We fly and repair our own heavy cargo drones, and we need a payload release kit that fits them: two stations, one on each side, where crews attach and free payloads by hand on the ground. We'll buy 300 kits a year; dropping in flight isn't asked for.

1. Each station carries 5 kg, up to 140 mm across. A locked payload withstands a 200 N pull, a 100 N sideways knock, and 5 N m from someone forcing the release.
2. A payload stays on if power fails. A gloved hand frees it without tools in half a minute.
3. The kit fixes to the landing gear, undrilled and unmarked: a level 30 mm carbon cross tube and two 30 mm carbon front legs. At 203 mm below the tube's axis, each leg's axis is 324 mm from the aircraft's middle and 56 mm ahead of the tube. Per metre of drop it runs 243 mm outward and 169 mm forward.
4. One person fits or removes the kit in ten minutes, without tools. Hand fastenings stand 3 N m.
5. The payload's mounting face lies at most 110 mm below the cross tube's axis. Above that axis we have 90 mm free.
6. The kit weighs at most 4 kg.
7. Payloads of 1 to 5 kg, often cameras, are shielded from rotor buzz above 80 Hz.
8. The aircraft gives 24 V and CAN. Each payload gets 24 V at 5 A, CAN and a 100BASE-T1 pair, and nothing is live at an empty station.
9. It works outdoors, in rain.
10. Our workshop replaces damaged parts singly, with hand tools.
11. The price aim is 900 dollars a kit. The maker is a small metalworking shop with two fitters, and no single tool may cost over 5,000 dollars.

## Design

**What the aircraft and the crew ask**

Five kilograms is 50 N. The hard cases are a 200 N pull on a locked payload (250 N with its weight), a 100 N knock, 5 N m on the locked release and 3 N m on each hand fastening. X runs across the aircraft, Y to the rear and Z up.

**Decisions**

1. **Two frames, not one tray.** A single tray would need two more rails across the 236 mm gap between the stations. It would also tie both legs to one rigid width. Two mirrored frames each slide along the tube to meet their own leg.

2. **A second grip, on the leg.** The port hangs 179 mm ahead of the cross tube, so 5 kg turns the frame with 50 x 0.179 = 9.0 N m. A tube clamp turned to a light 1.5 N m grips with 570 N and, with friction of 0.5, holds 2 x 570 x 0.5 x 0.015 = 8.6 N m, so it would slip. A strut therefore drops from the outer rail to a clamp on the leg. Pull and payload together then put 250 x 179 / 203 = 220 N on the leg.

3. **Frames of sawn slotted profile.** A frame milled from plate would be stiffer, but it wastes most of its stock and one bend scraps it. The price aim and single-part repair both favour 20 mm profile in 6063-T6, with bought connectors. If the leg took nothing, pull and payload would bend the rear rail with 250 x 113.5 = 28,400 N mm. The profile's corners and its upper and lower lips alone give 610 mm³, so the stress is 47 MPa. A 45 degree brace stiffens the strut.

4. **Clamps that open by hand.** A wing knob turns an M6 screw 21 mm from the jaw's hinge; the tube lies 46 mm from it.
   - At 3 N m the screw pulls about 3 / (0.2 x 0.006) = 2,500 N, and the tube feels 2,500 x 21 / 46 = 1,140 N.
   - Over a 36 x 30 mm bearing that is 1.1 MPa, through a 1.5 mm rubber liner.
   - Spherical washers let the jaw tilt under the screw's collar.
   - A knob moulded onto the screw could only be replaced with it. This one slides onto four flats of the stem, and an M2.5 screw holds it. At 3 N m the flats, 3.3 mm wide and 18 mm long, press its socket with 3 x 3,000 / (18 x 3.3²) = 46 MPa. The stem, 5 mm across the flats, sees about 3,000 / (0.208 x 5³) = 115 MPa in shear, so it is turned from cold-drawn bar.
   - The liners part on a plane that leans 20 degrees, so the jaw lifts straight off the tube.
   - A bent 3 mm bracket sets the lower clamp square to the splayed leg. It and the lower body are therefore handed.

5. **Dampers under compression.** If the port hung from rubber in tension, a tear would drop it. Here four silicone balls stand on a cradle's floor and carry a plate. Four posts run from that plate down through the floor to the port. The plate is far wider than the floor's holes, so it can't fall through.
   - Balls of 12.5 N/mm each (estimated, in 30 Shore A silicone) sink 50 / 50 = 1 mm. A set twice as stiff would pass up to 65% of the buzz at 80 Hz to a 1 kg payload, against 25%. A set half as stiff would sink 2 of the 3 mm available.
   - With 5 kg aboard, the extra 200 N would bring the sink to 250 / 50 = 5 mm. After 3 mm the posts' collars land on rubber grommets in the floor, and take the last 250 - 150 = 100 N. The collars are 11 mm wide, so they can't push through the grommets' 10 mm holes. Jolts beyond 3 g land there too.
   - Sideways the balls are soft, so each post meets a rubber grommet after (8 - 3.5) / 2 = 2.25 mm.

6. **A twist lock with no drive.** A servo latch would need power, a driver and a fail-safe, for a job done on the ground. A cross pin is simpler, but its clearance would leave the contact seal slack. A ring with three lugs turns 60 degrees under the plug's lugs, whose ramps draw the plug up onto its seal. Two opposed buttons must be pressed first.
   - **Pull:** if only 40 degrees of lug bear (12.2 mm), the 1.9 mm ring lugs see 250 x 2 / (12.2 x 1.9² / 6) = 68 MPa. 6061-T6 yields at about 240.
   - **Forced release:** two 2 mm catch pins at 17.2 mm radius take 5,000 / 34.4 = 145 N each, or 46 MPa in shear. Over a 1.2 mm lever they bend at 145 x 1.2 / 0.785 = 222 MPa, so they are of hardened 420 stainless steel, which yields above 1,000.
   - **Fit:** one lug is 62 degrees wide and the others 40, so the plug enters one way only.

7. **Contacts that part dead.** A presence loop in the payload's plug closes last and opens first. The control board switches 24 V on 40 ms after it closes, and off within 1 ms of its opening. It powers the port's CAN transceiver only while the loop is closed.

8. **One box feeds both ports.** It sits on frame A, above the rails, which leaves the room below to the payload. Its body is an extruded channel whose screw ports come from the die. A folded box would need separate nuts. A fan draws air through slots backed by mesh, and four drains empty the floor. The boards are varnished, with their headers and the USB socket masked.

**How each family is made at 300 kits a year**

- Rails, strut and brace: sawn, drilled or tapped, anodised. The end screws' heads lie in the slots of the front, rear and outer rails, which have 4.2 mm holes for the key.
- Clamp bodies and jaws: milled from 6061-T6. A casting die would exceed the tool limit.
- Cradle, brackets and panels: laser-cut 5052, bent where needed. The cradle's 5.5 mm screw holes allow for the scatter of four bends.
- Port housing, core, ring, hood and plug: turned, then milled. Housing, core, ring and plug are hard anodised.
- Knobs, liners and balls: small moulds, each to be kept within the tool limit. Loose cores form the knob's socket and the seat of its screw.
- Fan cowl: printed.
- Bought: connectors, slot nuts, screws, pins, washers, seals, fan, plugs and sockets.

**Leads**

The aircraft's leads enter the box's rear wall. One lead runs to port A. A longer one is clipped under both inner rails and runs to port B. Both hang slack across the dampers. Inside each hood the harness has a spare turn, so it can be plugged in with the hood laid aside.

**Assembly**

1. Join inner, front, rear and outer rails, loading slot nuts on the way. Add the strut.
2. Build the upper clamp and bolt it to the rear rail.
3. Button grommets and balls into the cradle, and add the damped plate with its posts.
4. Build the port from the core outward, screw it to the posts, and screw the cradle under the frame.
5. Fit the brace, then the lower clamp with its bracket, then the end caps.
6. On frame A, fit feet, shell, boards, side panels and lid. Plug in the leads.

For service, the lid comes off with two side screws. The cradle comes down with four screws, but the brace must come off first because it stands in the way of the cradle's outer ear.

**Check against the brief**

| Need | Verdict |
|---|---|
| 5 kg, 200 N pull | Met by calculation for the lugs; the full path is to be tested |
| 140 mm payload | 79.5 mm from port axis to the leg bracket's flange leaves 9.5 mm at rest. With 5 kg centred 70 mm below its face, 15 N sideways (0.3 g) tilts the port by 15 x 133 / (4 x 12.5 x 26²) = 0.059 rad. At the flange's lower end, 129 mm below the balls, tilt and sway take 0.059 x 129 + 15 / 8.8 = 9.3 mm, so a deep payload of full width can touch in a harder jolt. That stays open: the flange must move to the bracket's outer edge and the balls further apart, and the room be worked out anew for the jolts you expect; rocking in flight to be tested |
| 100 N knock | Posts land on the grommets. 25 N x 19.5 mm on a 3.5 mm waist gives 116 MPa, before any rocking; to be tested |
| 5 N m on the release | The pins hold by calculation; the short slots that back them in the aluminium ring are to be tested |
| Stays on without power | Met: the lock is mechanical |
| Release in half a minute | To be tested with gloves |
| Fit to tube and legs | Met for place and diameter, with no drilling: the lower clamp grips 203 mm below the tube's axis, 324 mm out and 56 mm ahead of it, along the leg's slope, and all liners fit 30 mm; marks under the liners to be tested |
| Ten minutes, no tools | Four knobs, 11 turns each until the tube passes; to be timed |
| 3 N m on the knobs | To be tested: the knob's moulded socket is the doubt, with 46 MPa before any play |
| Face at most 110 mm down | Met: 92.5 mm, and 95.5 mm at the lower stop |
| 90 mm above the axis | Met: 74 mm to the top of the lid's pad |
| 4 kg | Estimated at 3.0 to 3.4 kg; to be weighed |
| Buzz above 80 Hz | 1 kg on 50 N/mm rings at 36 Hz, so isolation starts near 50 Hz, and at 80 Hz 25% still passes; to be tested. Pull and payload land the posts on their 3 mm stops, which is to be tested too |
| Power and data | Provided; an empty station has no 24 V and no CAN, but its data pair keeps weak signal voltages; to be tested at 5 A a port. That misses "nothing live": each pair runs straight from its port to the data socket. A switch that opens the pair until the presence loop closes has to be worked out, with its place on a board and its leads, and the data link is to be tested through it. The model below doesn't have this switch, which holds up its release. The loop needs a sensing voltage to find a plug: may that one stay? |
| Rain | The port has O-rings. The box is vented and relies on mesh, drains and varnished boards; to be tested |
| Single-part repair | Met for rails, balls, knobs and the box's boards. A hard-bonded pin board would cost its plug, so it sits in soft sealant: at about 1 MPa, 65 mm² of rim and 32 mm² of ledge let go at some 100 N, and it can be pushed out from below; to be tried. A clamp's pressed pin must be driven out, and its glued liners peeled off |
| 900 dollars | Not costed, so not shown; sawn profile, bought connectors and no drive serve it. Parts and labour have to be priced for 300 kits before release, and the box's extrusion die quoted against the 5,000 dollar tool limit |

Weak spots still open: only balls and grommets guide the damped plate sideways, so its sway has to be measured with 1 and 5 kg. The frame's own give lowers the 5 kg resonance to an estimated 13 Hz, which has to be compared with the aircraft's own slow vibrations. The harness is a close fit in the core, and must be threaded through a first part before release.

design.py (build123d, millimetres) builds the pieces and their assembly, and ends with product, the parts list, where each made piece names the folder of its shop programs. Its other words: bodies: what moves as one, the first standing still; joins: how the copies of a body hold; joints: a tree, each at 0 in the pose drawn; stops: copies that meet at the end of a range; followers: pushed along until they touch; springs: their two ends; cables: drawn only; order: each copy with the way it comes from, and how far; show: about six seconds of the product at work; stands: false if it is held, hung or bolted down; mounted: what a wall, door or bench holds; part_of: the larger machine; carries: the load of its use; yearly: how many are made in a year; spec: the ratings, loads, sizes and flows of such a product; drives: what moves each axis; tools: tool points with their payload. Part 1 of 3:

FILE: design.py
"""Payload release kit for a cargo drone: two clamp-on frames, each with a damped twist-lock port, and one hub box.

Unit A (x < 0) carries the box; unit B is its mirror image. Everything is worked by hand.
"""
import functools
import math

from build123d import *


# Slotted profile 20 x 20, slot 6, core for M5
PROFILE, PROFILE_R, CORE_D = 20, 2, 4.2
SLOT_W, SLOT_DEPTH = 6, 6.1
LIP, CAVITY_W, CAVITY_DEPTH = 1.8, 11, 3.4  # inside of the slot
HALF = PROFILE / 2

# Frame
FRAME_TOP, FRAME_DEPTH = 237, 160
OUTER_X, INNER_X = 315, 128  # axes of the two short rails
RAIL_Z, FRAME_BOTTOM = FRAME_TOP - HALF, FRAME_TOP - PROFILE
FRONT_Y, REAR_Y, STRUT_Y = HALF, FRAME_DEPTH - HALF, FRAME_DEPTH / 2
FRONT_L, REAR_L, INNER_L, STRUT_L = OUTER_X - INNER_X, 217, FRAME_DEPTH - 2 * PROFILE, 150
CROSS_AT = OUTER_X - HALF - INNER_X  # the inner rail's place along the long rails
END_THREAD, KEY_HOLE = 13, 4.2  # end screws lie in the slots, and a key reaches them through the rail
BRACE_LEG = STRUT_Y - HALF  # 45 degree brace from the front of the outer rail to the strut
BRACE_SCREW_AT, BRACE_SEAT = 18, 5  # from the brace's tip, and under its mitre
CAP_T, CAP_PEG = 2.5, 4.35  # the peg is measured over its ribs
PIN_PRESS, CATCH_PRESS = 0.03, 0.02  # by which the reamed seats of jaw pin and catch pin are under size
LEAD_IN = 0.3  # chamfer at the mouth of each fitting bore
CONNECTOR_LEG, CONNECTOR_SCREW, CONNECTOR_DEPTH = 25, 17, 4.6
M4_CLEAR, M4_HEAD_BORE, M3_CLEAR, M3_SINK, M25_CLEAR = 4.5, 7.5, 3.4, 6.8, 2.9
WASHER = (4.3, 9, 0.8)  # ISO 7089 M4

# Tube clamps. In a clamp x is the width, y runs from the heel to the tube, z toward the knob.
CLAMP_W, CLAMP_H = 36, 24  # width, and half the heel's height
TUBE_D, LINER_D, LINER_GAP, TUBE_Y = 30, 35, 1.5, 59  # for the aircraft's 30 mm carbon tubes
BACKING_T, BACKING_ARC, LINER_LIP = 1, 173, 0.8  # a rolled shell backs each liner out to its chamfered lips
PARTING = 20  # the liners and the lower clamp's nose part on a plane that leans so far toward the jaw pin, so that the jaw lifts straight off the tube
PIVOT, KNUCKLE_R, PIN_D, PIN_L = (13, 18.5), 5.5, 5, 35  # the jaw's hinge
SEAM, TONGUE_W, FORK_W, FORK_FRONT, FORK_R = 0.5, 16, 16.2, 5, 2.5
JAW_OPEN, HEEL_W, HEEL_FACE, STOP_Z, STOP_END = 32, 10, (4.5, 2), 12, 11  # wide open, the tongue's heel lies on a step in the fork
WINDOW_Y, WINDOW_H, CORNER_R = 28, 7, 2.6
WINDOW_FLARE = (40, 48, 4)  # the window's faces run level to the first y, and flare by the third figure up to the second
SCREW_Y, SCREW_D, SCREW_TIP, SCREW_TOP, THREAD_END = 34, 6, -25, 50, -1.5
TIP_HOLE, TIP_HOLE_END = 6.6, -26
COLLAR_D, COLLAR_T = 9.9, 2.5  # the screw turns on a pair of hardened spherical washers, which lies on a flat seat in the jaw
SEAT_WASHER = dict(outer=12, bore=7.1, height=2.8, rim=5.5, ball_bore=6.4, ball=9, both=4)  # DIN 6319 C and D for M6
SEAT_W, SEAT, SEAT_Z = 12.4, (33.8, 39.3), 17
SEAT_STEP, SEAT_DROP = 36.5, 3  # the seat falls away in front, so that the jaw can tilt under the washers
SCREW_SLOT_W, SCREW_SLOT = 6.4, (33.4, 36.2)
CENTRE_DEPTH = 1.8  # the lathe's centre hole in the screw's tip
CLIP_Z, CLIP_T, CLIP_GROOVE = 1.5, 0.7, 5  # meets the open jaw, and so keeps the screw in its thread
INSERT_D, INSERT_PITCH, INSERT_L, INSERT_DRILL, INSERT_DEPTH = 10, 1.25, 10, 8.8, 15.5
SPRING_Y, SPRING_POCKET, SPRING_SEATS, SPRING_ROOF = 23.3, 6.4, (-4, 15.5), 14  # lifts the jaw
JAW_SPRING = dict(wire=0.7, outer=6, active_coils=9, free_length=30)
SCREW_TRAVEL, SCREW_OPEN, SCREW_SQUEEZE, JAW_RANGE = 13.6, 12, 0.3, (-1.3, JAW_OPEN)  # the tube passes from 11 turns out; at the stop 4.4 mm of thread still hold
KNOB_SPAN, KNOB_Z, WING_Z, KNOB_HUB, KNOB_DRAFT = 35, (32, 54), 42.5, 11, 1.5
STEM_FLATS, STEM_Z, STEM_PLAY = 5, 31.5, 0.1  # the stem has four flats from this height up, and so carries the knob's torque
KNOB_SEAT, KNOB_HEAD_BORE, KNOB_THREAD = 52, 5.4, 7  # a screw in the stem's end holds the knob
WING_T, WING_BLEND = (4.2, 3.6), 9  # thickness at the middle and at the tips; radius into the hub
UPPER_X, UPPER_RISE = 108, 1.5  # the upper clamp's middle, and its height over the rail's axis
UPPER_OUTLINE = [(63, CLAMP_H, 4), (72, 19.5, 1.5), (69, 13, 0)]  # tip of either jaw: y, z, radius
UPPER_HEEL_R, UPPER_KEY, UPPER_SCREW_X, UPPER_THREAD = 4, (22, 5.8, 1.5), 5.5, 13  # the key lies in the rail's slot
UPPER_POCKET_Y, UPPER_POCKET = 15.5, (30, 21, 16)  # lightens the heel from below
LOWER_TUBE_Z, NOSE_Y, NOSE_GAP = -3, 80, 2
LOWER_BODY_OUTLINE = [(25, -CLAMP_H, 6), (48, -38, 5), (66, -38, 12), (NOSE_Y, -21, 14)]
LOWER_JAW_OUTLINE = [(SCREW_Y + 2, CLAMP_H, 6), (50, 32, 8), (66, 28, 14), (79, 12, 14)]
LOWER_BOSS, LOWER_BOSS_W, LOWER_BOSS_EDGE = [(20, 20), (20, 35.5), (46, 35.5, 4), (58, 28), (58, 20)], 18, 2
HUB_POCKET, HUB_POCKET_Z = (SEAT[0], 52), CLAMP_H  # room for the knob's hub as the jaw tilts
LOWER_THREAD, LEDGE = 11.5, 3  # the bracket's tab stands on a ledge, which clocks the clamp
LOWER_POCKETS, LOWER_POCKET_DEPTH = [((16, -14), (20, 14)), ((57, -29), (25, 11))], 34  # lighten it from below

# Leg bracket: a plate behind the strut, with a skewed joggle that sets the lower clamp square to the splayed leg
BRACKET_T, BRACKET_ORIGIN = 3, (330, STRUT_Y + HALF, FRAME_TOP - 171.5)
BRACKET_X, BRACKET_H, BRACKET_R = (-23, 25), 53.5, 4
BRACKET_FLANGE, BRACKET_FLANGE_END = 13, 4
JOG_SLOPE, JOG_ANGLE, JOG_L, JOG_SHIFT, TAB_SKEW, TAB_ANGLE = 17, 65, 15, -1.5, 12, 74
TAB_W, TAB_HOLE_AT, TAB_HOLE = 2 * CLAMP_H - 1, 13, 6.6
BRACKET_SCREWS = (15, 43)  # heights over the origin

# Cradle and dampers. Heights are from the underside of the frame.
PORT_X, PORT_Y = (OUTER_X + INNER_X) / 2, 40
SHEET = 2
CRADLE_W, CRADLE_L, CRADLE_H, CRADLE_HOLE = 90, 80, 27, 24
CRADLE_FLANGE = [(81, -40, 3), (81, -2, 4), (102, 2, 4), (102, 18, 4)]  # reaches under the short rails
CRADLE_SCREWS = [(58, FRONT_Y - PORT_Y), (OUTER_X - PORT_X, 10)]
CRADLE_SCREW_HOLE = 5.5  # wide, for the scatter of four bends
DAMPER_PITCH, DAMPER_D, DAMPER_H, DAMPER_NECK, DAMPER_LIP = (52, 63), 17.5, 13.5, 8, (11, 1.5)
# The balls are solid silicone, 30 Shore A: 12.5 N/mm each along the axis and 2.2 N/mm across. 5 kg sinks 1 mm, rings at 16 Hz, and meets the stops beyond 3 g
DAMPER_BORE, DAMPER_TRAVEL = 3.4, 3
ARM_W, ARM_END, SPIDER_HUB, SPIDER_HOLE = 16, 38, 34, 16
POST_PITCH, POST_D, POST_L, POST_COLLAR, POST_THREAD = (40, 36), 5, 34, (11, 1), 7
POST_WAIST, BUMPER = 3.5, (8, 10, 13, 1)  # each post sways 2.25 mm in a rubber grommet (bore, hole, flange and its thickness), on which its collar lands
RETAINER_D, RETAINER_DROP = 4.5, 17.5
FLOOR_Z = SHEET - CRADLE_H  # top of the cradle's floor
SPIDER_Z = FLOOR_Z + DAMPER_H
PORT_Z = SPIDER_Z - POST_L - SHEET  # underside of the port plate

# Twist-lock port. Heights are from the underside of the port plate; lugs and contacts are the maker's own.
PLATE_SIZE, PLATE_R = (49, 46), 4
PORT_D, HOUSING_H, HOUSING_SEAM = 39, 15.5, (-8, 0.5, 0.3)  # the seam's height, width and depth
HOUSING_POCKET, HOUSING_FLOOR, SPIGOT = 22, 8, 4.5
PORT_SCREW_R, PORT_SCREW_ANGLES, PORT_THREAD = 15, (30, 150, 270), 8
DOWEL_D, DOWEL_L, DOWEL_SEAT, DOWEL_DRILLED, HOOD_DOWEL_ANGLE = 2.5, 8, 4, 4.6, 210  # one dowel clocks plate and hood to the housing, and one the core
HOOD_H = -CRADLE_H - DAMPER_TRAVEL - PORT_Z - SHEET
HOOD_POCKET, HOOD_ROOF, HOOD_FLAT, HOOD_SOCKET_Z, HOOD_SEAT = 19, 1.5, 17, HOOD_H / 2, 8
HOOD_SPIGOT, HOOD_SPIGOT_L, PLATE_HOLE = HOUSING_POCKET - 0.1, 6.5, HOUSING_POCKET + 0.2  # centres hood, plate and housing
HOOD_SEAL, HOOD_SEAL_SEAT = (22, 1.5), (24.3, 2)  # O-ring round that spigot, inside the screws
CORE_SEAL, CORE_SEAL_SEAT = (18, 1), (18.4, 1.3)  # O-ring between core and housing
SEAL_LEAD_IN, SEAL_LEAD_ANGLE, SEAL_LEAD_R = 0.7, 20, 0.2  # that ring passes a lead-in with rounded edges on the core's end and in the housing's mouth (ISO 3601-2)
RING_D, RING_FLAT, RING_TOP, RING_WEB, RING_BOTTOM = 42, 20, -15.7, -23.7, -28.7
RING_BORE, RING_GROOVE, RING_MOUTH = 20, 35, 31
LUG_ARCS, LUG_CLEAR = {90: 62, 210: 40, 330: 40}, 4  # the plug's lugs by angle: the wide one passes only its own gap
LUG_T, LUG_PLAY, RING_TURN = 1.9, 0.03, 60
PAD_X, PAD_W, PAD_BOTTOM = 24, 12, -27
MARK_D, MARK_DEPTH, HOUSING_MARK_Z, RING_MARK_Z = 3, 0.4, -11, -21.5  # index marks, in line when locked
PLUG_MARK_D, PLUG_MARK_Z = 2, -30.7  # goes under the housing's mark
BUTTON_Z, BUTTON_D, BUTTON_X, BUTTON_TRAVEL = -20.7, 6.9, (23.6, 25.5), 2
STEM_D, STEM_END, STEM_BORE, STEM_BORE_END = 4.4, 15.2, 4.5, 12.6
BUTTON_BORE, BUTTON_SEAT = 7, 18.7
BUTTON_SPRING = dict(wire=0.5, outer=6.2, active_coils=2.5, free_length=8.4)  # 4 N at rest, 6.4 N pressed
CATCH_X, CATCH_D, CATCH_L, CATCH_TOP, CATCH_SLOT = 17.2, 2, 8, -13.5, 2.1  # a pin in each button latches in the housing
TRACK_W, TRACK_DEPTH = 2.6, 2.5  # the pin latches 0.7 deep, and pressed in it clears the track's wall by 0.3
NECK_D, CORE_FLANGE, CORE_FACE = 19.9, 25, -26.3
KEY_ANGLES, KEY_W, KEY_D, KEY_R = (25, 155, 270), 5, 30.2, 1.3  # three radial keys of the core centre the plug and hold its heading
KEY_PLAY, KEY_LEAD_IN = 0.08, 0.7  # the hard coat leaves 0.03, or 0.06 degrees each way; the short flanks let a tilted plug fall free
CORE_SCREW_R, CORE_SCREW_ANGLES, CORE_THREAD, CORE_DOWEL_ANGLE = 7, (55, 125, 235, 305), 6, 90
WIRE_WAY, SOLDER_ROOM, WAY_R = (11.4, 6.4), (14, 8.6, 1.5), 2.6  # passes the harness plug; keeps the metal 1 mm from the board's copper
CONTACT_D, CONTACT_T, CONTACT_THREAD = 18, 1.6, 4.5
CONTACT_SCREWS = [(0, -6.2), (1, 6.1)]  # uneven, so that plus and minus can't be swapped
# Lands, spring pins and header share one pattern. The plug's board links PRESENT to RETURN and to nothing else
CONTACT_ROWS = (("+24V", "PRESENT", "CANH", "ETH_P", "GND"), ("+24V", "GND", "CANL", "ETH_N", "RETURN"))
CONTACT_PITCH, LAND_D = (3, 3.4), 1.8
PIN_HEIGHT, PIN_FREE = 3.6, dict(Ground=4.9, Contact=4.6, Presence=4.1)  # the presence loop closes last and opens first, and ground opens last
HEADER, HEADER_PITCH, HEADER_PIN, HEADER_MOUTH, HARNESS_GRIP, WIRE_D = (8.8, 4.9, 5.5), 1.25, 0.5, (7.4, 3.5, 3.5), 2.5, 0.9
SLACK_R, SLACK_Z, SLACK_STEP, SLACK_END = 6.4, -0.5, 0.5, (-2.5, -6)  # a spare turn lets the harness be plugged in with the hood laid aside: radius, height, fall in each quarter, way out
PLUG_FLANGE, PLUG_BOTTOM, PLUG_CHAMFER = -28.9, -33.5, 1
PLUG_TOP, PLUG_BODY, PLUG_LUGS, PLUG_BORE = -23.9, 30.6, 34.6, 25.4
PLUG_POCKET, PLUG_FLAT, PLUG_FLAT_ANGLE, PIN_BOARD_T, GLUE_GAP = 17.6, 7.7, 45, 1.2, 0.1  # the pin board is keyed, sits on a ledge in soft sealant, and shuts the plug
PLUG_PILOT, PLUG_PCD, PLUG_THREAD, PLUG_DRILLED, PLUG_DOWEL = 16, 26, 4.5, 5.4, (3, 4)  # the payload's face: pilot 16 H7, four M3 and a dowel hole 3 H7
RAMP_ARC, RAMP_RISE, RAMP_LEAD = 20, 0.4, (2, 14.5)  # helical lead-in under each lug of the plug; it begins so many degrees earlier at root and tip
SEAT_GAP = 0.08  # between plug and core: room for the coat and the scatter of three turned lengths
FACE_SEAL = (19, 1.5)  # round the contacts, squeezed 24%: it holds the plug down on the lugs
SEAL_GROOVE, SEAL_GROOVE_DEPTH = (19.4, 23.4), 1  # the ring is stretched over the inner wall, and stays in a plug that is taken off

# Hub box. In the box the origin is the middle of its lower front edge.
BOX_ORIGIN, FOOT_T = (-188.5, 2), 5
SHELL_L, BOX_D, BOX_H, WALL = 116, 144, 48, 2
BOSS_IN, BOSS_R, BOSS_SLIT, BOSS_THREAD, MID_Y = 5, 3.25, 1.3, 8, 65  # screw ports of the extrusion
FOOT_X, FOOT_SIZE, FOOT_PITCH = 46, (16, 34), 18
HATCH_SIZE, HATCH_PITCH, HATCH_OPENING = (68, 46), (61, 38), (52, 28)
LID_X, LID_Y, LID_T, LID_R, LID_EDGE = (-67, 60.5), (-1, 155), 6.5, 4, 1.5
LID_SKIN, LID_POCKETS, LID_POCKET_X = 1.8, [(3, 60), (70, 141)], 56
LABEL_AT, LABEL_SIZE, LABEL_DEPTH = (-8, 112), (60, 52), 0.3
LID_PAD_AT, LID_PAD = (-2, 45), (64, 35, 6)
BAR, BAR_SCREW_X, LID_THREAD = 8, 42, 4.8  # carries the lid
VENT_W, VENT_PITCH, VENT_Z, VENT_SHORT_Z = 2, 4.6, (8, 43), 28
VENT_GROUPS = [(11, 5), (45, 6), (77.5, 6), (110, 5)]  # first slot, slots
VENT_GAPS, VENT_GAP_W = (38.5, 72.7, 105.2), 3.6  # wide, broken slots between the groups
VENT_GAP_Z = [(10, 20), (22, 31), (33, 43)]
VENT_FIRST = (6.2, VENT_GAP_W, VENT_SHORT_Z, 38.5)
USB_AT, USB_SIZE, USB_RECESS = (17, 19.2), (15, 7.5), (12, 4, 0.8)  # a rubber cap shuts the service port
MESH_T, MESH_CLEAR = 0.5, 0.3  # water-repellent mesh behind the vents
DRAINS, DRAIN_D = [(x, y) for x in (-52, 52) for y in (45, 100)], 3  # on both sides of the floor's rib
PANEL_HOLE = 4  # wide, for the scatter of the extrusion
FAN_AT, FAN_SIZE, FAN_T, FAN_PITCH, FAN_HOLE = (25.5, 24), 30, 10, 24, 25
COWL_D, COWL_GAP, COWL_L, COWL_WALL, COWL_SEAT = 45, 3, 17, 2, 16.5
FAN_LEAD_AT, GROMMET = (45, 24), (3, 5, 7, 1.2)  # bore, panel hole, flange and its thickness
STANDOFF_D = 4.2
CONTROL_AT, CONTROL_SIZE, CONTROL_Z = (17, 34.5), (80, 50), 16
POWER_AT, POWER_SIZE, POWER_Z = (0, 95), (100, 46), 12
BOARD_T, BOARD_R, BOARD_HOLE_IN = 1.6, 2, 4
CONTROL_HOLES = [(-36, -21), (-36, 21), (18, -21), (36, 21)]
POWER_HOLES = [(x * (POWER_SIZE[0] / 2 - BOARD_HOLE_IN), y * (POWER_SIZE[1] / 2 - BOARD_HOLE_IN)) for x in (-1, 1) for y in (-1, 1)]
POWER_PLUGS = dict(inlet=(0, 16), port_a=(-33, 15), port_b=(33, 15), link=(14, -18), fan=(-34, -18))  # headers on the boards
CONTROL_PLUGS = dict(port_a=(-27, 19), aircraft=(-12, 19), link=(4, 19), port_b=(22, 19))
INLET_AT, DATA_AT = (-16, 28), (34, 28)  # in the rear wall
OUTLETS_AT = [(-30, 126), (10, 126)]  # in the floor
SOCKET = dict(thread=12, pitch=1, flange=14, rim=1.5, length=9, body=19.5, flats=10.5, mouth=9, nut=14)  # push-pull size 1B
DATA = dict(thread=9, pitch=0.6, flange=10, rim=1.2, length=10, body=18, flats=8.2, mouth=7, nut=11)  # push-pull size 0B
INLET = dict(thread=15, pitch=1, flange=18, rim=1.8, length=12, body=23, flats=13.5, mouth=12, nut=17)  # push-pull size 2B
SOCKET_PLAY, PLUG_D, PLUG_L, ELBOW_L = 0.2, 12, 34, 30
LEAD_D, LEAD_DROP = 5.5, 6  # the long lead is clipped so far under the inner rails

UP, DOWN = (Align.CENTER, Align.CENTER, Align.MIN), (Align.CENTER, Align.CENTER, Align.MAX)


# ---------------------------------------------------------------- helpers

def outline(points):
    """A face through corners (x, y) or (x, y, radius)."""
    if sum(a[0] * b[1] - a[1] * b[0] for a, b in zip(points, points[1:] + points[:1])) < 0:
        points = points[::-1]
    face = Face(Wire.make_polygon([p[:2] for p in points]))
    for p in points:
        if len(p) > 2 and p[2]:
            face = face.fillet_2d(p[2], [face.vertices().sort_by_distance(p[:2])[0]])
    return face


def turned(points, mode=Mode.ADD):
    """Revolves corners (radius, z) about Z."""
    revolve(Plane.XZ * outline(points), Axis.Z, mode=mode)


def polar(radius, angle):
    return radius * math.cos(math.radians(angle)), radius * math.sin(math.radians(angle))


def grid(pitch):
    return [(x * pitch[0] / 2, y * pitch[1] / 2) for x in (-1, 1) for y in (-1, 1)]


def place(origin, z, x=None):
    return Plane(origin, x_dir=x, z_dir=z).location


def bore(origin, way, d, depth, point=False):
    """A round hole from origin along way, flat at the bottom or with a drill's point."""
    with Locations(place(origin, way)):
        Cylinder(d / 2, depth, align=UP, mode=Mode.SUBTRACT)
        if point:
            with Locations((0, 0, depth)):
                Cone(d / 2, 0, d / 2 / math.tan(math.radians(70)), align=UP, mode=Mode.SUBTRACT)


def lead_in(origin, way, d):
    with Locations(place(origin, way)):
        Cone(d / 2 + LEAD_IN, d / 2 - LEAD_IN, 2 * LEAD_IN, align=UP, mode=Mode.SUBTRACT)


def seal_lead_in(d, z, side):
    """Corners of an O-ring's lead-in, from the end face at z onto the diameter: side 1 is a spigot that points up, and -1 a bore that opens down."""
    return [(d / 2 - side * SEAL_LEAD_IN * math.tan(math.radians(SEAL_LEAD_ANGLE)), z, SEAL_LEAD_R), (d / 2, z - side * SEAL_LEAD_IN, SEAL_LEAD_R)]


TAP_DRILL = {2: 1.6, 2.5: 2.05, 3: 2.5, 4: 3.3, 5: 4.2, 6: 5}


def drilled_depth(d, depth):
    """How deep a blind thread is drilled: three pitches under it."""
    return round(depth + 3 * (d - TAP_DRILL[d]), 1)


def tapped(origin, way, d, depth):
    bore(origin, way, d, depth)
    bore(origin, way, TAP_DRILL[d], drilled_depth(d, depth), point=True)


def dowel_seat(origin, way):
    bore(origin, way, DOWEL_D - CATCH_PRESS, DOWEL_DRILLED, point=True)


def folded(frame, angle, t):
    """The sheet's frame beyond a bend along its x axis, of inside radius t."""
    z = 2 * t if angle > 0 else -t
    return frame * Pos(0, 0, z) * Rot(angle, 0, 0) * Pos(0, 0, -z)


def fold(frame, span, angle, t):
    """Adds the bend itself, from span[0] to span[1] along the frame's x axis."""
    section = frame * (Plane.XZ * outline([(span[0], 0), (span[1], 0), (span[1], t), (span[0], t)]))
    line = Axis((0, 0, 2 * t if angle > 0 else -t), (math.copysign(1, angle), 0, 0)).located(frame)
    revolve(section, line, abs(angle))


def panel(frame, face, t):
    extrude(frame * face, t, dir=Plane(frame).z_dir)


# ---------------------------------------------------------------- frame

def profile_corners():
    """Outline of the slotted profile: x, y and radius of each corner."""
    floor, cavity = HALF - SLOT_DEPTH, HALF - CAVITY_DEPTH
    half = [(HALF, SLOT_W / 2, 0.4), (HALF - LIP, SLOT_W / 2, 0), (HALF - LIP, CAVITY_W / 2, 0), (cavity, CAVITY_W / 2, 0), (floor, CAVITY_W / 2 - cavity + floor, 0)]
    quarter = [(x, -y, r) for x, y, r in half] + half[::-1] + [(HALF, HALF, PROFILE_R)]
    return [(x * c - y * s, x * s + y * c, r) for c, s in ((1, 0), (0, 1), (-1, 0), (0, -1)) for x, y, r in quarter]


@functools.cache
def profile():
    with BuildSketch() as section:
        add(outline(profile_corners()))
        Circle(CORE_D / 2, mode=Mode.SUBTRACT)
    return section.sketch


def make_front_rail():
    with BuildPart() as rail:
        extrude(profile(), FRONT_L)
        bore((0, 0, 0), (0, 0, 1), 5, END_THREAD)
        bore((0, -HALF, CROSS_AT), (0, 1, 0), KEY_HOLE, PROFILE)
    return rail.part


UPPER_SCREWS_AT = [OUTER_X - HALF - UPPER_X + x for x in (-UPPER_SCREW_X, UPPER_SCREW_X)]


def make_rear_rail():
    with BuildPart() as rail:
        extrude(profile(), REAR_L)
        bore((0, 0, 0), (0, 0, 1), 5, END_THREAD)
        bore((0, -HALF, CROSS_AT), (0, 1, 0), KEY_HOLE, PROFILE)
        for z in UPPER_SCREWS_AT:
            bore((0, -HALF, z), (0, 1, 0), M4_CLEAR, PROFILE)
            bore((0, -HALF, z), (0, 1, 0), M4_HEAD_BORE, SLOT_DEPTH)
    return rail.part


def make_inner_rail():
    with BuildPart() as rail:
        extrude(profile(), INNER_L)
        bore((0, 0, 0), (0, 0, 1), 5, END_THREAD)
        bore((0, 0, INNER_L), (0, 0, -1), 5, END_THREAD)
    return rail.part


def make_outer_rail():
    with BuildPart() as rail:
        extrude(profile(), FRAME_DEPTH)
        for z in (FRONT_Y, REAR_Y):
            bore((-HALF, 0, z), (1, 0, 0), KEY_HOLE, PROFILE)
        bore((0, -HALF, STRUT_Y), (0, 1, 0), KEY_HOLE, PROFILE)
    return rail.part


def make_strut():
    with BuildPart() as strut:
        extrude(profile(), STRUT_L)
        bore((0, 0, 0), (0, 0, 1), 5, END_THREAD)
    return strut.part


BRACE_L = BRACE_LEG * math.sqrt(2)  # along its long side, which faces -y


def brace_mitre(end):
    """The middle of a screw hole in the mitre at end -1 or 1; z points into the brace."""
    run = BRACE_SCREW_AT / math.sqrt(2)
    return place((0, run - HALF, end * (BRACE_L / 2 - run)), (0, -1, -end), (1, 0, 0))


def make_brace():
    with BuildPart() as brace:
        extrude(profile(), BRACE_L / 2, both=True)
        for end in (-1, 1):
            mitre = Plane(brace_mitre(end))
            split(bisect_by=mitre)
            bore(mitre.origin, mitre.z_dir, M4_CLEAR, 2 * PROFILE)
            bore(mitre.offset(BRACE_SEAT).origin, mitre.z_dir, M4_HEAD_BORE, 2 * PROFILE)
    return brace.part


def bracket_panels(bend=folded):
    """The leg bracket's flat panels (frame, outline) and its bends (frame, span, angle); y runs down the strut."""
    t, (x0, x1), base = BRACKET_T, BRACKET_X, Location()
    slope, stretch = math.tan(math.radians(JOG_SLOPE)), 1 / math.cos(math.radians(JOG_SLOPE))
    plate = [(x0, -BRACKET_H), (x1, -BRACKET_H, BRACKET_R), (x1, -x1 * slope), (x0, -x0 * slope)]
    side, side_span = Pos(x0, 0) * Rot(0, 0, 90), (-BRACKET_H, -BRACKET_FLANGE_END)
    flange = [(side_span[0], 0), (side_span[1], 0), (side_span[1], BRACKET_FLANGE, BRACKET_R), (side_span[0], BRACKET_FLANGE, BRACKET_R)]
    first, first_span = Rot(0, 0, -JOG_SLOPE), (x0 * stretch, x1 * stretch)
    second, (dx, dy) = bend(first, JOG_ANGLE, t) * Pos(JOG_SHIFT, JOG_L) * Rot(0, 0, TAB_SKEW), polar(TAB_W / 2, TAB_SKEW)
    jog = [(first_span[0], 0), (first_span[1], 0), (JOG_SHIFT + dx, JOG_L + dy), (JOG_SHIFT - dx, JOG_L - dy)]
    tab_l = TAB_HOLE_AT + CLAMP_W / 2 - LEDGE - 0.15
    tab = [(-TAB_W / 2, 0), (TAB_W / 2, 0), (TAB_W / 2, tab_l, 1), (-TAB_W / 2, tab_l, 1)]
    panels = [(base, plate), (bend(side, -90, t), flange), (bend(first, JOG_ANGLE, t), jog), (bend(second, -TAB_ANGLE, t), tab)]
    bends = [(side, side_span, -90), (first, first_span, JOG_ANGLE), (second, (-TAB_W / 2, TAB_W / 2), -TAB_ANGLE)]
    return panels, bends


BRACKET_HOLES = [(OUTER_X - BRACKET_ORIGIN[0], -z) for z in BRACKET_SCREWS]
TAB_FRAME = bracket_panels()[0][-1][0] * Pos(0, TAB_HOLE_AT)


def make_right_leg_bracket():
    panels, bends = bracket_panels()
    with BuildPart() as bracket:
        for frame, corners in panels:
            panel(frame, outline(corners), BRACKET_T)
        for frame, span, angle in bends:
            fold(frame, span, angle, BRACKET_T)
        for x, y in BRACKET_HOLES:
            bore((x, y, 0), (0, 0, 1), M4_CLEAR, BRACKET_T)
        bore(Plane(TAB_FRAME).origin, Plane(TAB_FRAME).z_dir, TAB_HOLE, BRACKET_T)
    return bracket.part


def make_left_leg_bracket():
    with BuildPart() as bracket:
        add(make_right_leg_bracket())
        mirror(about=Plane.YZ, mode=Mode.REPLACE)
    return bracket.part


# ---------------------------------------------------------------- tube clamps

SHOULDER_Y = PIVOT[0] + KNUCKLE_R
ROOT = [(WINDOW_Y, -WINDOW_H, CORNER_R), (WINDOW_Y, WINDOW_H), (SHOULDER_Y, WINDOW_H, CORNER_R), (SHOULDER_Y, CLAMP_H, KNUCKLE_R)]
FORK_STEPS = [(FORK_FRONT, STOP_Z), (STOP_END, WINDOW_H)]


def clamp_body(corners, tube_z):
    """What both bodies share: the outline with its tube seat, the hinge fork, and seats for spring and insert."""
    flare = [(TUBE_Y, tube_z), (WINDOW_FLARE[1], -WINDOW_H - WINDOW_FLARE[2]), (WINDOW_FLARE[0], -WINDOW_H)]
    with BuildPart() as body:
        with BuildSketch(Plane.YZ):
            add(outline(corners + flare + ROOT))
            with Locations((TUBE_Y, tube_z)):
                Circle(LINER_D / 2, mode=Mode.SUBTRACT)
        extrude(amount=CLAMP_W / 2, both=True)
        for front, floor in FORK_STEPS:
            with BuildSketch(Plane.XY.offset(floor)):
                with Locations((0, front)):
                    RectangleRounded(FORK_W, WINDOW_Y, FORK_R, align=(Align.CENTER, Align.MIN))
            extrude(amount=CLAMP_H, mode=Mode.SUBTRACT)
        bore((-CLAMP_W / 2, *PIVOT), (1, 0, 0), PIN_D - PIN_PRESS, CLAMP_W)
        for side in (-1, 1):
            lead_in((side * CLAMP_W / 2, *PIVOT), (-side, 0, 0), PIN_D)
        bore((0, SPRING_Y, WINDOW_H), (0, 0, -1), SPRING_POCKET, WINDOW_H - SPRING_SEATS[0])
        bore((0, SCREW_Y, 0), (0, 0, -1), INSERT_D, WINDOW_H + INSERT_L + 2 * INSERT_PITCH)
        bore((0, SCREW_Y, -WINDOW_H), (0, 0, -1), INSERT_DRILL, INSERT_DEPTH)
        bore((0, SCREW_Y, 0), (0, 0, -1), TIP_HOLE, -TIP_HOLE_END)
    return body.part


def slot_along_y(y0, y1, width, z):
    with BuildSketch(Plane.XY.offset(z)) as slot:
        with Locations((0, (y0 + y1) / 2)):
            SlotCenterToCenter(y1 - y0, width, rotation=90)
    return slot.sketch


SPRING_SLOT = (SPRING_Y - 2, SCREW_SLOT[0])
SHOULDER_TOP = PIVOT[0] + polar(KNUCKLE_R + SEAM, 45)[0]
COLLAR_Z = SEAT_Z + SEAT_WASHER["both"]


def knuckle_tangent(spot):
    """Where a line from the spot, running clockwise, meets the knuckle."""
    reach = Vector(spot) - Vector(PIVOT)
    return tuple(p + q for p, q in zip(PIVOT, polar(KNUCKLE_R, math.degrees(math.atan2(reach.Y, reach.X) - math.acos(KNUCKLE_R / reach.length)))))


def seat_drop():
    """The front of the washers' seat."""
    with BuildSketch() as plan:
        with Locations((0, SEAT_STEP)):
            RectangleRounded(SEAT_W, SEAT_W, CORNER_R, align=(Align.CENTER, Align.MIN))
        add(slot_along_y(*SEAT, SEAT_W, 0), mode=Mode.INTERSECT)
    return plan.sketch


def clamp_jaw(corners, tube_z, boss=None):
    """What both jaws share: the outline with its tube seat, the hinge tongue with its heel, and seats for washers and spring."""
    under, front = WINDOW_H + SEAM, SHOULDER_Y + SEAM
    root = [(TUBE_Y, tube_z), (WINDOW_FLARE[1], tube_z + under + WINDOW_FLARE[2]), (WINDOW_FLARE[0], under), (front, under, 3), (front, PIVOT[1]), (SHOULDER_TOP, PIVOT[1]), (SHOULDER_TOP, CLAMP_H)]
    chin = (front + 3, under)
    heel = [tuple(Vector(PIVOT) + Vector(-behind, STOP_Z - PIVOT[1]).rotate(Axis.Z, -JAW_OPEN))[:2] for behind in HEEL_FACE]
    with BuildPart() as jaw:
        with BuildSketch(Plane.YZ):
            add(outline(corners + root))
            with Locations((TUBE_Y, tube_z)):
                Circle(LINER_D / 2, mode=Mode.SUBTRACT)
            with Locations(PIVOT):
                Circle(KNUCKLE_R + SEAM, mode=Mode.SUBTRACT)
        extrude(amount=CLAMP_W / 2, both=True)
        with BuildSketch(Plane.YZ):
            with Locations(PIVOT):
                Circle(KNUCKLE_R)
            add(outline([(PIVOT[0], CLAMP_H), knuckle_tangent(chin), chin, (chin[0], CLAMP_H)]))
        extrude(amount=TONGUE_W / 2, both=True)
        extrude(Plane.YZ * outline([knuckle_tangent(heel[0]), *heel, chin]), HEEL_W / 2, both=True)
        if boss:
            add(boss)
            extrude(slot_along_y(*HUB_POCKET, SEAT_W, HUB_POCKET_Z), CLAMP_H, mode=Mode.SUBTRACT)
        bore((-CLAMP_W / 2, *PIVOT), (1, 0, 0), PIN_D + 0.03, CLAMP_W)
        for side in (-1, 1):
            lead_in((side * TONGUE_W / 2, *PIVOT), (-side, 0, 0), PIN_D)
        extrude(slot_along_y(*SEAT, SEAT_W, SEAT_Z), CLAMP_H, mode=Mode.SUBTRACT)
        extrude(Pos(0, 0, SEAT_Z) * seat_drop(), SEAT_DROP, dir=(0, 0, -1), mode=Mode.SUBTRACT)
        extrude(slot_along_y(*SCREW_SLOT, SCREW_SLOT_W, 0), SEAT_Z, mode=Mode.SUBTRACT)
        extrude(slot_along_y(*SPRING_SLOT, SCREW_SLOT_W, 0), SPRING_ROOF, mode=Mode.SUBTRACT)
        bore((0, SPRING_Y, 0), (0, 0, 1), SPRING_POCKET, SPRING_SEATS[1])
    return jaw.part


def knob_boss():
    """The round-fronted neck on the lower jaw."""
    low, top = LOWER_BOSS[0][1], LOWER_BOSS[1][1]
    with BuildPart() as boss:
        with BuildSketch(Plane.XY.offset(low)):
            with Locations((0, SCREW_Y + CLAMP_W / 2)):
                SlotCenterToCenter(CLAMP_W, LOWER_BOSS_W, rotation=90)
        extrude(amount=top - low)
        chamfer(boss.edges().group_by(Axis.Z)[-1], LOWER_BOSS_EDGE)
        extrude(Plane.YZ * outline(LOWER_BOSS), CLAMP_W, both=True, mode=Mode.INTERSECT)
    return boss.part


def nose(side):
    """Corners of the lower clamp's parting face, from its nose into the tube's seat: side -1 is the body's, and 1 the jaw's."""
    slope, offset = math.tan(math.radians(PARTING)), side * NOSE_GAP / 2 / math.cos(math.radians(PARTING))
    return [(y, LOWER_TUBE_Z + offset - (y - TUBE_Y) * slope, r) for y, r in ((NOSE_Y, 1), (TUBE_Y + 2, 0))]


def make_upper_body():
    length, width, height = UPPER_KEY
    with BuildPart() as body:
        add(clamp_body([(0, CLAMP_H, UPPER_HEEL_R), (0, -CLAMP_H, 2)] + [(y, -z, r) for y, z, r in UPPER_OUTLINE], 0))
        with BuildSketch(Plane.XZ):
            with Locations((0, -UPPER_RISE)):
                RectangleRounded(length, width, 1)
        extrude(amount=height)
        with BuildSketch(Plane.XY.offset(-CLAMP_H)):
            with Locations((0, UPPER_POCKET_Y)):
                RectangleRounded(*UPPER_POCKET[:2], 5.5)
        extrude(amount=UPPER_POCKET[2], mode=Mode.SUBTRACT)
        for x in (-UPPER_SCREW_X, UPPER_SCREW_X):
            tapped((x, -height, -UPPER_RISE), (0, 1, 0), 4, UPPER_THREAD + height)
    return body.part


def make_upper_jaw():
    with BuildPart() as jaw:
        add(clamp_jaw(UPPER_OUTLINE, 0))
    return jaw.part


def make_right_lower_body():
    with BuildPart() as body:
        add(clamp_body([(0, CLAMP_H), (0, -CLAMP_H)] + LOWER_BODY_OUTLINE + nose(-1), LOWER_TUBE_Z))
        with Locations((CLAMP_W / 2 - LEDGE, BRACKET_T, 0)):
            Box(CLAMP_W, 2 * BRACKET_T, 3 * CLAMP_H, align=(Align.MAX, Align.MAX, Align.CENTER), mode=Mode.SUBTRACT)
        with BuildSketch(Plane.YZ.offset(CLAMP_W / 2)):
            for at, size in LOWER_POCKETS:
                with Locations(at):
                    RectangleRounded(*size, 5.3)
        extrude(amount=-LOWER_POCKET_DEPTH, mode=Mode.SUBTRACT)
        tapped((0, BRACKET_T, 0), (0, 1, 0), 6, LOWER_THREAD)
    return body.part


def make_left_lower_body():
    with BuildPart() as body:
        add(make_right_lower_body())
        mirror(about=Plane.YZ, mode=Mode.REPLACE)
    return body.part


def make_lower_jaw():
    with BuildPart() as jaw:
        add(clamp_jaw(LOWER_JAW_OUTLINE + nose(1), LOWER_TUBE_Z, knob_boss()))
    return jaw.part


def make_liner_shell():
    with BuildPart() as shell:
        with BuildSketch(Plane.XY.rotated((90 - BACKING_ARC / 2, 0, 0))):
            with Locations((0, LINER_D / 2)):
                Rectangle(CLAMP_W, BACKING_T, align=(Align.CENTER, Align.MAX))
        revolve(axis=Axis.X, revolution_arc=BACKING_ARC)
    return shell.part


def make_liner():
    with BuildPart() as liner:
        with BuildSketch(Plane.YZ):
            Circle(LINER_D / 2 - BACKING_T)
            Circle(TUBE_D / 2, mode=Mode.SUBTRACT)
        extrude(amount=CLAMP_W / 2, both=True)
        split(bisect_by=Plane.XY.offset(LINER_GAP / 2))
        chamfer(liner.edges().filter_by(Axis.X).group_by(Axis.Z)[0].sort_by(Axis.Y)[1:3], LINER_LIP)
    return liner.part


def make_clamp_screw():
    r, groove, centre = SCREW_D / 2, (CLIP_Z, CLIP_Z + CLIP_T + 0.1), CENTRE_DEPTH * math.tan(math.radians(30))
    with BuildPart() as screw:
        turned([(0, SCREW_TIP + CENTRE_DEPTH), (centre, SCREW_TIP), (r - 0.7, SCREW_TIP), (r, SCREW_TIP + 0.7), (r, groove[0]), (CLIP_GROOVE / 2, groove[0]), (CLIP_GROOVE / 2, groove[1]),
                (r, groove[1]), (r, SCREW_TOP - 0.3), (r - 0.3, SCREW_TOP), (0, SCREW_TOP)])
        with Locations((0, 0, COLLAR_Z)):
            Cylinder(COLLAR_D / 2, COLLAR_T, align=UP)
        with BuildSketch(Plane.XY.offset(STEM_Z)):
            Circle(SCREW_D)
            Rectangle(STEM_FLATS, STEM_FLATS, mode=Mode.SUBTRACT)
        extrude(amount=SCREW_TOP - STEM_Z, mode=Mode.SUBTRACT)
        tapped((0, 0, SCREW_TOP), (0, 0, -1), 2.5, KNOB_THREAD)
    return screw.part


def knob_outside():
    """The mould opens along y."""
    r, lean = KNOB_HUB / 2, KNOB_HUB / 2 * math.tan(math.radians(KNOB_DRAFT))
    with BuildPart() as knob:
        with BuildSketch(Plane.XY.offset(WING_Z)) as plan:
            add(outline([(x, side * t / 2, 1.6 * abs(x) / (KNOB_SPAN / 2)) for side in (-1, 1) for x, t in ((side * KNOB_SPAN / 2, WING_T[1]), (0, WING_T[0]), (-side * KNOB_SPAN / 2, WING_T[1]))]))
            Circle(r)
            fillet([v for v in plan.vertices() if v.Y and abs(math.hypot(v.X, v.Y) - r) < 0.01], WING_BLEND)
        extrude(amount=KNOB_Z[1] - WING_Z)
        with BuildSketch(Plane.YZ):
            add(outline([(0, WING_Z), (r, WING_Z + lean), (r, KNOB_Z[1] - lean), (0, KNOB_Z[1]), (-r, KNOB_Z[1] - lean), (-r, WING_Z + lean)]))
        extrude(amount=KNOB_SPAN, both=True, mode=Mode.INTERSECT)
        turned([(0, KNOB_Z[0] - lean), (r, KNOB_Z[0], 0.5), (r, WING_Z + 1), (0, WING_Z + 1)])
    return knob.part


def make_wing_knob():
    """Slides onto the flats of the clamp screw's stem; a screw from above holds it."""
    with BuildPart() as knob:
        add(knob_outside())
        with BuildSketch(Plane.XY.offset(SCREW_TOP)):
            Circle((SCREW_D + STEM_PLAY) / 2)
            Rectangle(STEM_FLATS + STEM_PLAY, STEM_FLATS + STEM_PLAY, mode=Mode.INTERSECT)
        extrude(amount=STEM_Z - SCREW_TOP, mode=Mode.SUBTRACT)
        bore((0, 0, KNOB_Z[1] + 1), (0, 0, -1), KNOB_HEAD_BORE, KNOB_Z[1] + 1 - KNOB_SEAT)
        bore((0, 0, KNOB_SEAT), (0, 0, -1), M25_CLEAR, KNOB_SEAT - SCREW_TOP)
    return knob.part


def coil(spring, length):
    with BuildPart() as tube:
        Cylinder(spring["outer"] / 2, length, align=UP)
        Hole(spring["outer"] / 2 - spring["wire"])
    return tube.part


def make_jaw_spring():
    return coil(JAW_SPRING, SPRING_SEATS[1] - SPRING_SEATS[0])


# ---------------------------------------------------------------- cradle and dampers

def cradle_panels(bend=folded):
    """The cradle's flat panels (frame, outline) and its bends (frame, span, angle), from the underside of its floor."""
    floor_w, wall_h, root, span = CRADLE_W - 4 * SHEET, CRADLE_H - 4 * SHEET, CRADLE_W / 2 + SHEET, (-CRADLE_L / 2, CRADLE_L / 2)
    panels, bends = [(Location(), [(-floor_w / 2, span[0]), (floor_w / 2, span[0]), (floor_w / 2, span[1]), (-floor_w / 2, span[1])])], []
    for side in (-1, 1):
        foot = Pos(side * floor_w / 2, 0) * Rot(0, 0, -side * 90)
        wall = bend(foot, 90, SHEET)
        flange = [(root, span[0], 0), *CRADLE_FLANGE, (root + 10, span[1], 4), (root, span[1], 0)]
        panels += [(wall, [(span[0], 0), (span[1], 0), (span[1], wall_h), (span[0], wall_h)]),
                   (bend(wall * Pos(0, wall_h), -90, SHEET), [(-side * y, x - root, r) for x, y, r in flange])]
        bends += [(wall * Pos(0, wall_h), span, -90), (foot, span, 90)]
    return panels, bends


CRADLE_FLOOR_HOLES = [((0, 0), CRADLE_HOLE), *((p, DAMPER_NECK) for p in grid(DAMPER_PITCH)), *((p, BUMPER[1]) for p in grid(POST_PITCH))]
CRADLE_FIXINGS = [(side * x, y) for side in (-1, 1) for x, y in CRADLE_SCREWS]


def make_cradle():
    panels, bends = cradle_panels()
    with BuildPart() as cradle:
        for frame, corners in panels:
            panel(frame, outline(corners), SHEET)
        for frame, span, angle in bends:
            fold(frame, span, angle, SHEET)
        for at, d in CRADLE_FLOOR_HOLES + [(p, CRADLE_SCREW_HOLE) for p in CRADLE_FIXINGS]:
            with Locations(at):
                Hole(d / 2)
    return cradle.part


def make_damped_plate():
    diagonal = math.degrees(math.atan2(DAMPER_PITCH[1], DAMPER_PITCH[0]))
    with BuildPart() as plate:
        with BuildSketch():
            Circle(SPIDER_HUB / 2)
            for way in (-1, 1):
                SlotCenterToCenter(math.hypot(*DAMPER_PITCH), ARM_W, rotation=way * diagonal)
            Rectangle(CRADLE_W, 2 * ARM_END, mode=Mode.INTERSECT)
        extrude(amount=SHEET)
        Hole(SPIDER_HOLE / 2)
        with Locations(*grid(DAMPER_PITCH)):
            Hole(DAMPER_NECK / 2)
        with Locations(*grid(POST_PITCH)):
            Hole(M25_CLEAR / 2)
    return plate.part


def make_damper_ball():
    """Stands on z = 0, the top of the lower plate."""
    (lip, lip_t), neck, h = DAMPER_LIP, DAMPER_NECK / 2, DAMPER_H
    with BuildPart() as ball:
        with BuildSketch(Plane.XZ):
            with BuildLine():
                Polyline((lip / 2, 0), (neck, 0), (neck, -SHEET), (lip / 2, -SHEET), (lip / 2 - 0.8, -SHEET - lip_t), (DAMPER_BORE / 2, -SHEET - lip_t),
                         (DAMPER_BORE / 2, h + SHEET + lip_t), (lip / 2 - 0.8, h + SHEET + lip_t), (lip / 2, h + SHEET), (neck, h + SHEET), (neck, h), (lip / 2, h))
                ThreePointArc((lip / 2, h), (DAMPER_D / 2, h / 2), (lip / 2, 0))
            make_face()
        revolve(axis=Axis.Z)
    return ball.part


POST_COLLAR_Z = POST_L - DAMPER_H + BUMPER[3] + DAMPER_TRAVEL
POST_WAIST_Z = POST_COLLAR_Z - SHEET - 2 * (BUMPER[3] + DAMPER_TRAVEL)


def make_post():
    r, waist, (collar, collar_t) = POST_D / 2, POST_WAIST / 2, POST_COLLAR
    with BuildPart() as post:
        turned([(0, 0), (r - 0.3, 0), (r, 0.3), (r, POST_WAIST_Z), (waist, POST_WAIST_Z), (waist, POST_COLLAR_Z), (collar / 2, POST_COLLAR_Z), (collar / 2, POST_COLLAR_Z + collar_t),
                (r, POST_COLLAR_Z + collar_t), (r, POST_L - 0.3), (r - 0.3, POST_L), (0, POST_L)])
        tapped((0, 0, 0), (0, 0, 1), 2.5, POST_THREAD)
        tapped((0, 0, POST_L), (0, 0, -1), 2.5, POST_THREAD)
    return post.part


# ---------------------------------------------------------------- twist-lock port

PORT_SCREWS = [polar(PORT_SCREW_R, a) for a in PORT_SCREW_ANGLES]
CORE_SCREWS = [polar(CORE_SCREW_R, a) for a in CORE_SCREW_ANGLES]
HOOD_DOWEL, CORE_DOWEL = polar(PORT_SCREW_R, HOOD_DOWEL_ANGLE), polar(CORE_SCREW_R, CORE_DOWEL_ANGLE)
TRACK_R = CATCH_X - BUTTON_TRAVEL
TRACK_SHORT = math.degrees((TRACK_W - CATCH_SLOT) / 2 / TRACK_R)  # so that its round ends stop the pin at the ends of the ring's turn


def make_port_plate():
    with BuildPart() as plate:
        with BuildSketch():
            RectangleRounded(*PLATE_SIZE, PLATE_R)
        extrude(amount=SHEET)
        Hole(PLATE_HOLE / 2)
        with Locations(HOOD_DOWEL):
            Hole(DOWEL_D / 2 + 0.1)
        with Locations(*grid(POST_PITCH)):
            Hole(M25_CLEAR / 2)
        with Locations(*PORT_SCREWS):
            Hole(M3_CLEAR / 2)
    return plate.part


def make_port_hood():
    with BuildPart() as hood:
        with BuildSketch():
            Circle(PORT_D / 2)
            split(bisect_by=Plane.XZ.offset(-HOOD_FLAT))
        extrude(amount=HOOD_H)
        Cylinder(HOOD_SPIGOT / 2, HOOD_SPIGOT_L, align=DOWN)
        chamfer(hood.edges().sort_by(Axis.Z)[0], 2 * LEAD_IN)
        bore((0, 0, -HOOD_SPIGOT_L), (0, 0, 1), HOOD_POCKET, HOOD_SPIGOT_L + HOOD_H - HOOD_ROOF)
        bore((*HOOD_DOWEL, 0), (0, 0, 1), DOWEL_D + 0.1, DOWEL_SEAT, point=True)
        with Locations(*((x, y, HOOD_H) for x, y in PORT_SCREWS)):
            CounterBoreHole(M3_CLEAR / 2, 3, HOOD_H - HOOD_SEAT)
        bore((0, HOOD_FLAT, HOOD_SOCKET_Z), (0, -1, 0), SOCKET["thread"], HOOD_FLAT)
    return hood.part


def index_mark(radius, z, d=MARK_D):
    """A shallow round spot in the front of the port."""
    bore((0, -radius, z), (0, 1, 0), d, MARK_DEPTH)

def make_port_housing():
    seam_z, seam_w, seam_depth = HOUSING_SEAM
    with BuildPart() as housing:
        Cylinder(PORT_D / 2, HOUSING_H, align=DOWN)
        chamfer(housing.edges().filter_by(GeomType.CIRCLE), 0.4)
        add(bush(PORT_D - 2 * seam_depth, PORT_D + 1, seam_z - seam_w, seam_z), mode=Mode.SUBTRACT)
        bore((0, 0, 0), (0, 0, -1), HOUSING_POCKET, HOUSING_FLOOR)
        bore((0, 0, 0), (0, 0, -1), *HOOD_SEAL_SEAT)
        turned([(0, -HOUSING_H - 1), (PORT_D / 2, -HOUSING_H - 1), (PORT_D / 2, -HOUSING_H), *seal_lead_in(RING_BORE, -HOUSING_H, -1), (RING_BORE / 2, CORE_TOP), (0, CORE_TOP)], Mode.SUBTRACT)
        with BuildSketch():
            RectangleRounded(*WIRE_WAY, WAY_R)
        extrude(amount=-HOUSING_H, mode=Mode.SUBTRACT)
        chamfer(housing.faces().filter_by(Plane.XY).sort_by_distance((0, 0, -HOUSING_FLOOR))[0].inner_wires().edges(), LEAD_IN)
        with Locations(*CORE_SCREWS):
            Hole(M25_CLEAR / 2)
        with Locations(CORE_DOWEL):
            Hole((DOWEL_D + 0.03) / 2)
        dowel_seat((*HOOD_DOWEL, 0), (0, 0, -1))
        for x, y in PORT_SCREWS:
            tapped((x, y, 0), (0, 0, -1), 3, PORT_THREAD)
        with BuildSketch(Plane.XY.offset(-HOUSING_H)):
            for start in (0, 180):
                SlotArc(Edge.make_circle(TRACK_R, start_angle=start + TRACK_SHORT, end_angle=start + RING_TURN - TRACK_SHORT), TRACK_W)
            with PolarLocations(CATCH_X - BUTTON_TRAVEL / 2, 2):
                SlotCenterToCenter(BUTTON_TRAVEL, CATCH_SLOT)
        extrude(amount=TRACK_DEPTH, mode=Mode.SUBTRACT)
        index_mark(PORT_D / 2, HOUSING_MARK_Z)
    return housing.part


def keyed(d, width, reach):
    """A circle with the three radial keys, which end on the diameter reach."""
    with BuildSketch() as sketch:
        Circle(d / 2)
        for angle in KEY_ANGLES:
            Rectangle(reach, width, rotation=angle, align=(Align.MIN, Align.CENTER))
        Circle(reach / 2, mode=Mode.INTERSECT)
        fillet([v for v in sketch.vertices() if v.Y and abs(math.hypot(v.X, v.Y) - d / 2) < 0.01], KEY_R)
    return sketch.sketch


CORE_TOP, CORE_SHOULDER = -HOUSING_H + SPIGOT, RING_WEB - LUG_PLAY
CORE_STEP = CORE_TOP - SEAL_LEAD_IN - CORE_SEAL_SEAT[1]  # the shoulder under the O-ring
CONTACT_Z = CORE_FACE + CONTACT_T


def make_port_core():
    r, step_d = NECK_D / 2, CORE_SEAL_SEAT[0]
    with BuildPart() as core:
        extrude(Pos(0, 0, CORE_FACE) * keyed(CORE_FLANGE, KEY_W - KEY_PLAY, KEY_D), CORE_SHOULDER - CORE_FACE)
        chamfer(core.edges().group_by(Axis.Z)[0], KEY_LEAD_IN)
        turned([(0, CORE_SHOULDER), (r, CORE_SHOULDER), (r, CORE_STEP - LEAD_IN), (r - LEAD_IN, CORE_STEP), (step_d / 2, CORE_STEP), *seal_lead_in(step_d, CORE_TOP, 1)[::-1], (0, CORE_TOP)])
        bore((0, 0, CORE_FACE), (0, 0, 1), CONTACT_D + 0.4, CONTACT_T)
        for size, depth in ((SOLDER_ROOM[:2], SOLDER_ROOM[2]), (WIRE_WAY, CORE_TOP - CONTACT_Z)):
            with BuildSketch(Plane.XY.offset(CONTACT_Z)):
                RectangleRounded(*size, WAY_R)
            extrude(amount=depth, mode=Mode.SUBTRACT)
        dowel_seat((*CORE_DOWEL, CORE_TOP), (0, 0, -1))
        for x, y in CORE_SCREWS:
            tapped((x, y, CORE_TOP), (0, 0, -1), 2.5, CORE_THREAD)
        for x, y in CONTACT_SCREWS:
            tapped((x, y, CONTACT_Z), (0, 0, 1), 2, CONTACT_THREAD)
    return core.part


PLUG_SPANS = [(angle - arc / 2, angle + arc / 2) for angle, arc in LUG_ARCS.items()]
# Turned open, the ring's lugs stand in the gaps between the plug's
RING_SPANS = [(end + LUG_CLEAR - RING_TURN, end + (start - end) % 360 - LUG_CLEAR - RING_TURN) for (_, end), (start, _) in zip(PLUG_SPANS, PLUG_SPANS[1:] + PLUG_SPANS[:1])]


def lugs(inner, outer, spans):
    """Sectors between two diameters."""
    with BuildSketch() as sketch:
        for start, end in spans:
            add(outline([(0, 0), polar(outer, start), polar(outer, end)]))
        Circle(outer / 2, mode=Mode.INTERSECT)
        Circle(inner / 2, mode=Mode.SUBTRACT)
    return sketch.sketch


def make_lock_ring():
    with BuildPart() as ring:
        with BuildSketch(Plane.XY.offset(RING_BOTTOM)):
            Circle(RING_D / 2)
        extrude(amount=RING_TOP - RING_BOTTOM)
        chamfer(ring.edges().sort_by(Axis.Z)[0], LEAD_IN)
        split(bisect_by=Plane.XZ.offset(RING_FLAT), keep=Keep.BOTTOM)
        with BuildSketch(Plane.XY.offset(PAD_BOTTOM)):
            RectangleRounded(2 * PAD_X, PAD_W, 1.5)
        extrude(amount=RING_TOP - PAD_BOTTOM)
        bore((0, 0, RING_BOTTOM), (0, 0, 1), RING_GROOVE, RING_WEB - RING_BOTTOM)
        bore((0, 0, RING_BOTTOM), (0, 0, 1), RING_BORE, PROFILE)
        extrude(Pos(0, 0, RING_BOTTOM) * lugs(RING_MOUTH, RING_GROOVE + 1, RING_SPANS), LUG_T)
        lead_in((0, 0, RING_BOTTOM), (0, 0, 1), RING_MOUTH)
        lead_in((0, 0, RING_WEB), (0, 0, 1), RING_BORE)
        for side in (-1, 1):
            lead_in((side * PAD_X, 0, BUTTON_Z), (-side, 0, 0), BUTTON_BORE)
            bore((side * PAD_X, 0, BUTTON_Z), (-side, 0, 0), BUTTON_BORE, PAD_X - BUTTON_SEAT)
            bore((side * PAD_X, 0, BUTTON_Z), (-side, 0, 0), STEM_BORE, PAD_X - STEM_BORE_END, point=True)
        with BuildSketch(Plane.XY.offset(BUTTON_Z)):
            with PolarLocations(CATCH_X - BUTTON_TRAVEL / 2, 2):
                SlotCenterToCenter(BUTTON_TRAVEL, CATCH_SLOT)
        extrude(amount=RING_TOP - BUTTON_Z, mode=Mode.SUBTRACT)
        index_mark(RING_FLAT, RING_MARK_Z)
    return ring.part


def make_release_button():
    """Along z, which is the ring's radius; the catch pin stands along y."""
    r, (under, top) = BUTTON_D / 2, BUTTON_X
    with BuildPart() as button:
        turned([(0, STEM_END), (STEM_D / 2 - 0.3, STEM_END), (STEM_D / 2, STEM_END + 0.3), (STEM_D / 2, under), (r, under), (r, top - 0.4), (r - 0.4, top), (0, top)])
        bore((0, -r, CATCH_X), (0, 1, 0), CATCH_D - CATCH_PRESS, BUTTON_D)
    return button.part


def make_button_spring():
    return coil(BUTTON_SPRING, BUTTON_X[0] - BUTTON_SEAT)


PLUG_LUG_Z, PLUG_SEAT = RING_BOTTOM + LUG_T + LUG_PLAY, CORE_FACE - SEAT_GAP
PIN_BOARD_Z, RAMP_SLOPE = CORE_FACE - PIN_HEIGHT - PIN_BOARD_T, RAMP_RISE / RAMP_ARC
PLUG_SCREWS, PLUG_DOWEL_AT = [polar(PLUG_PCD / 2, angle) for angle in range(45, 360, 90)], (0, PLUG_PCD / 2)
CONTACTS = [(net, (k - 2) * CONTACT_PITCH[0], side * CONTACT_PITCH[1] / 2) for side, row in zip((1, -1), CONTACT_ROWS) for k, net in enumerate(row)]
HEADER_WAYS = [("GND" if net == "RETURN" else net, k - 2, side) for side, row in zip((1, -1), CONTACT_ROWS) for k, net in enumerate(row)]


def ramp(end):
    """What is cut from under the end of a lug, on the side from which the ring's lug comes; it runs round the plug's axis."""
    early = RAMP_LEAD[1] + 1
    start, z, radii = end - RAMP_ARC - early, PLUG_LUG_Z - RAMP_SLOPE * early, (PLUG_BODY / 2 - 0.5, PLUG_LUGS / 2 + 0.3)
    section = outline([*((r, z + RAMP_SLOPE * lead) for r, lead in zip(radii, RAMP_LEAD)), *((r, z - LUG_T) for r in radii[::-1])])
    path = Edge.make_helix(360 * RAMP_SLOPE, RAMP_SLOPE * (end + 1 - start), radii[0], center=(0, 0, z))
    return Solid.sweep(Plane.XZ * section, path, is_frenet=True).rotate(Axis.Z, start)
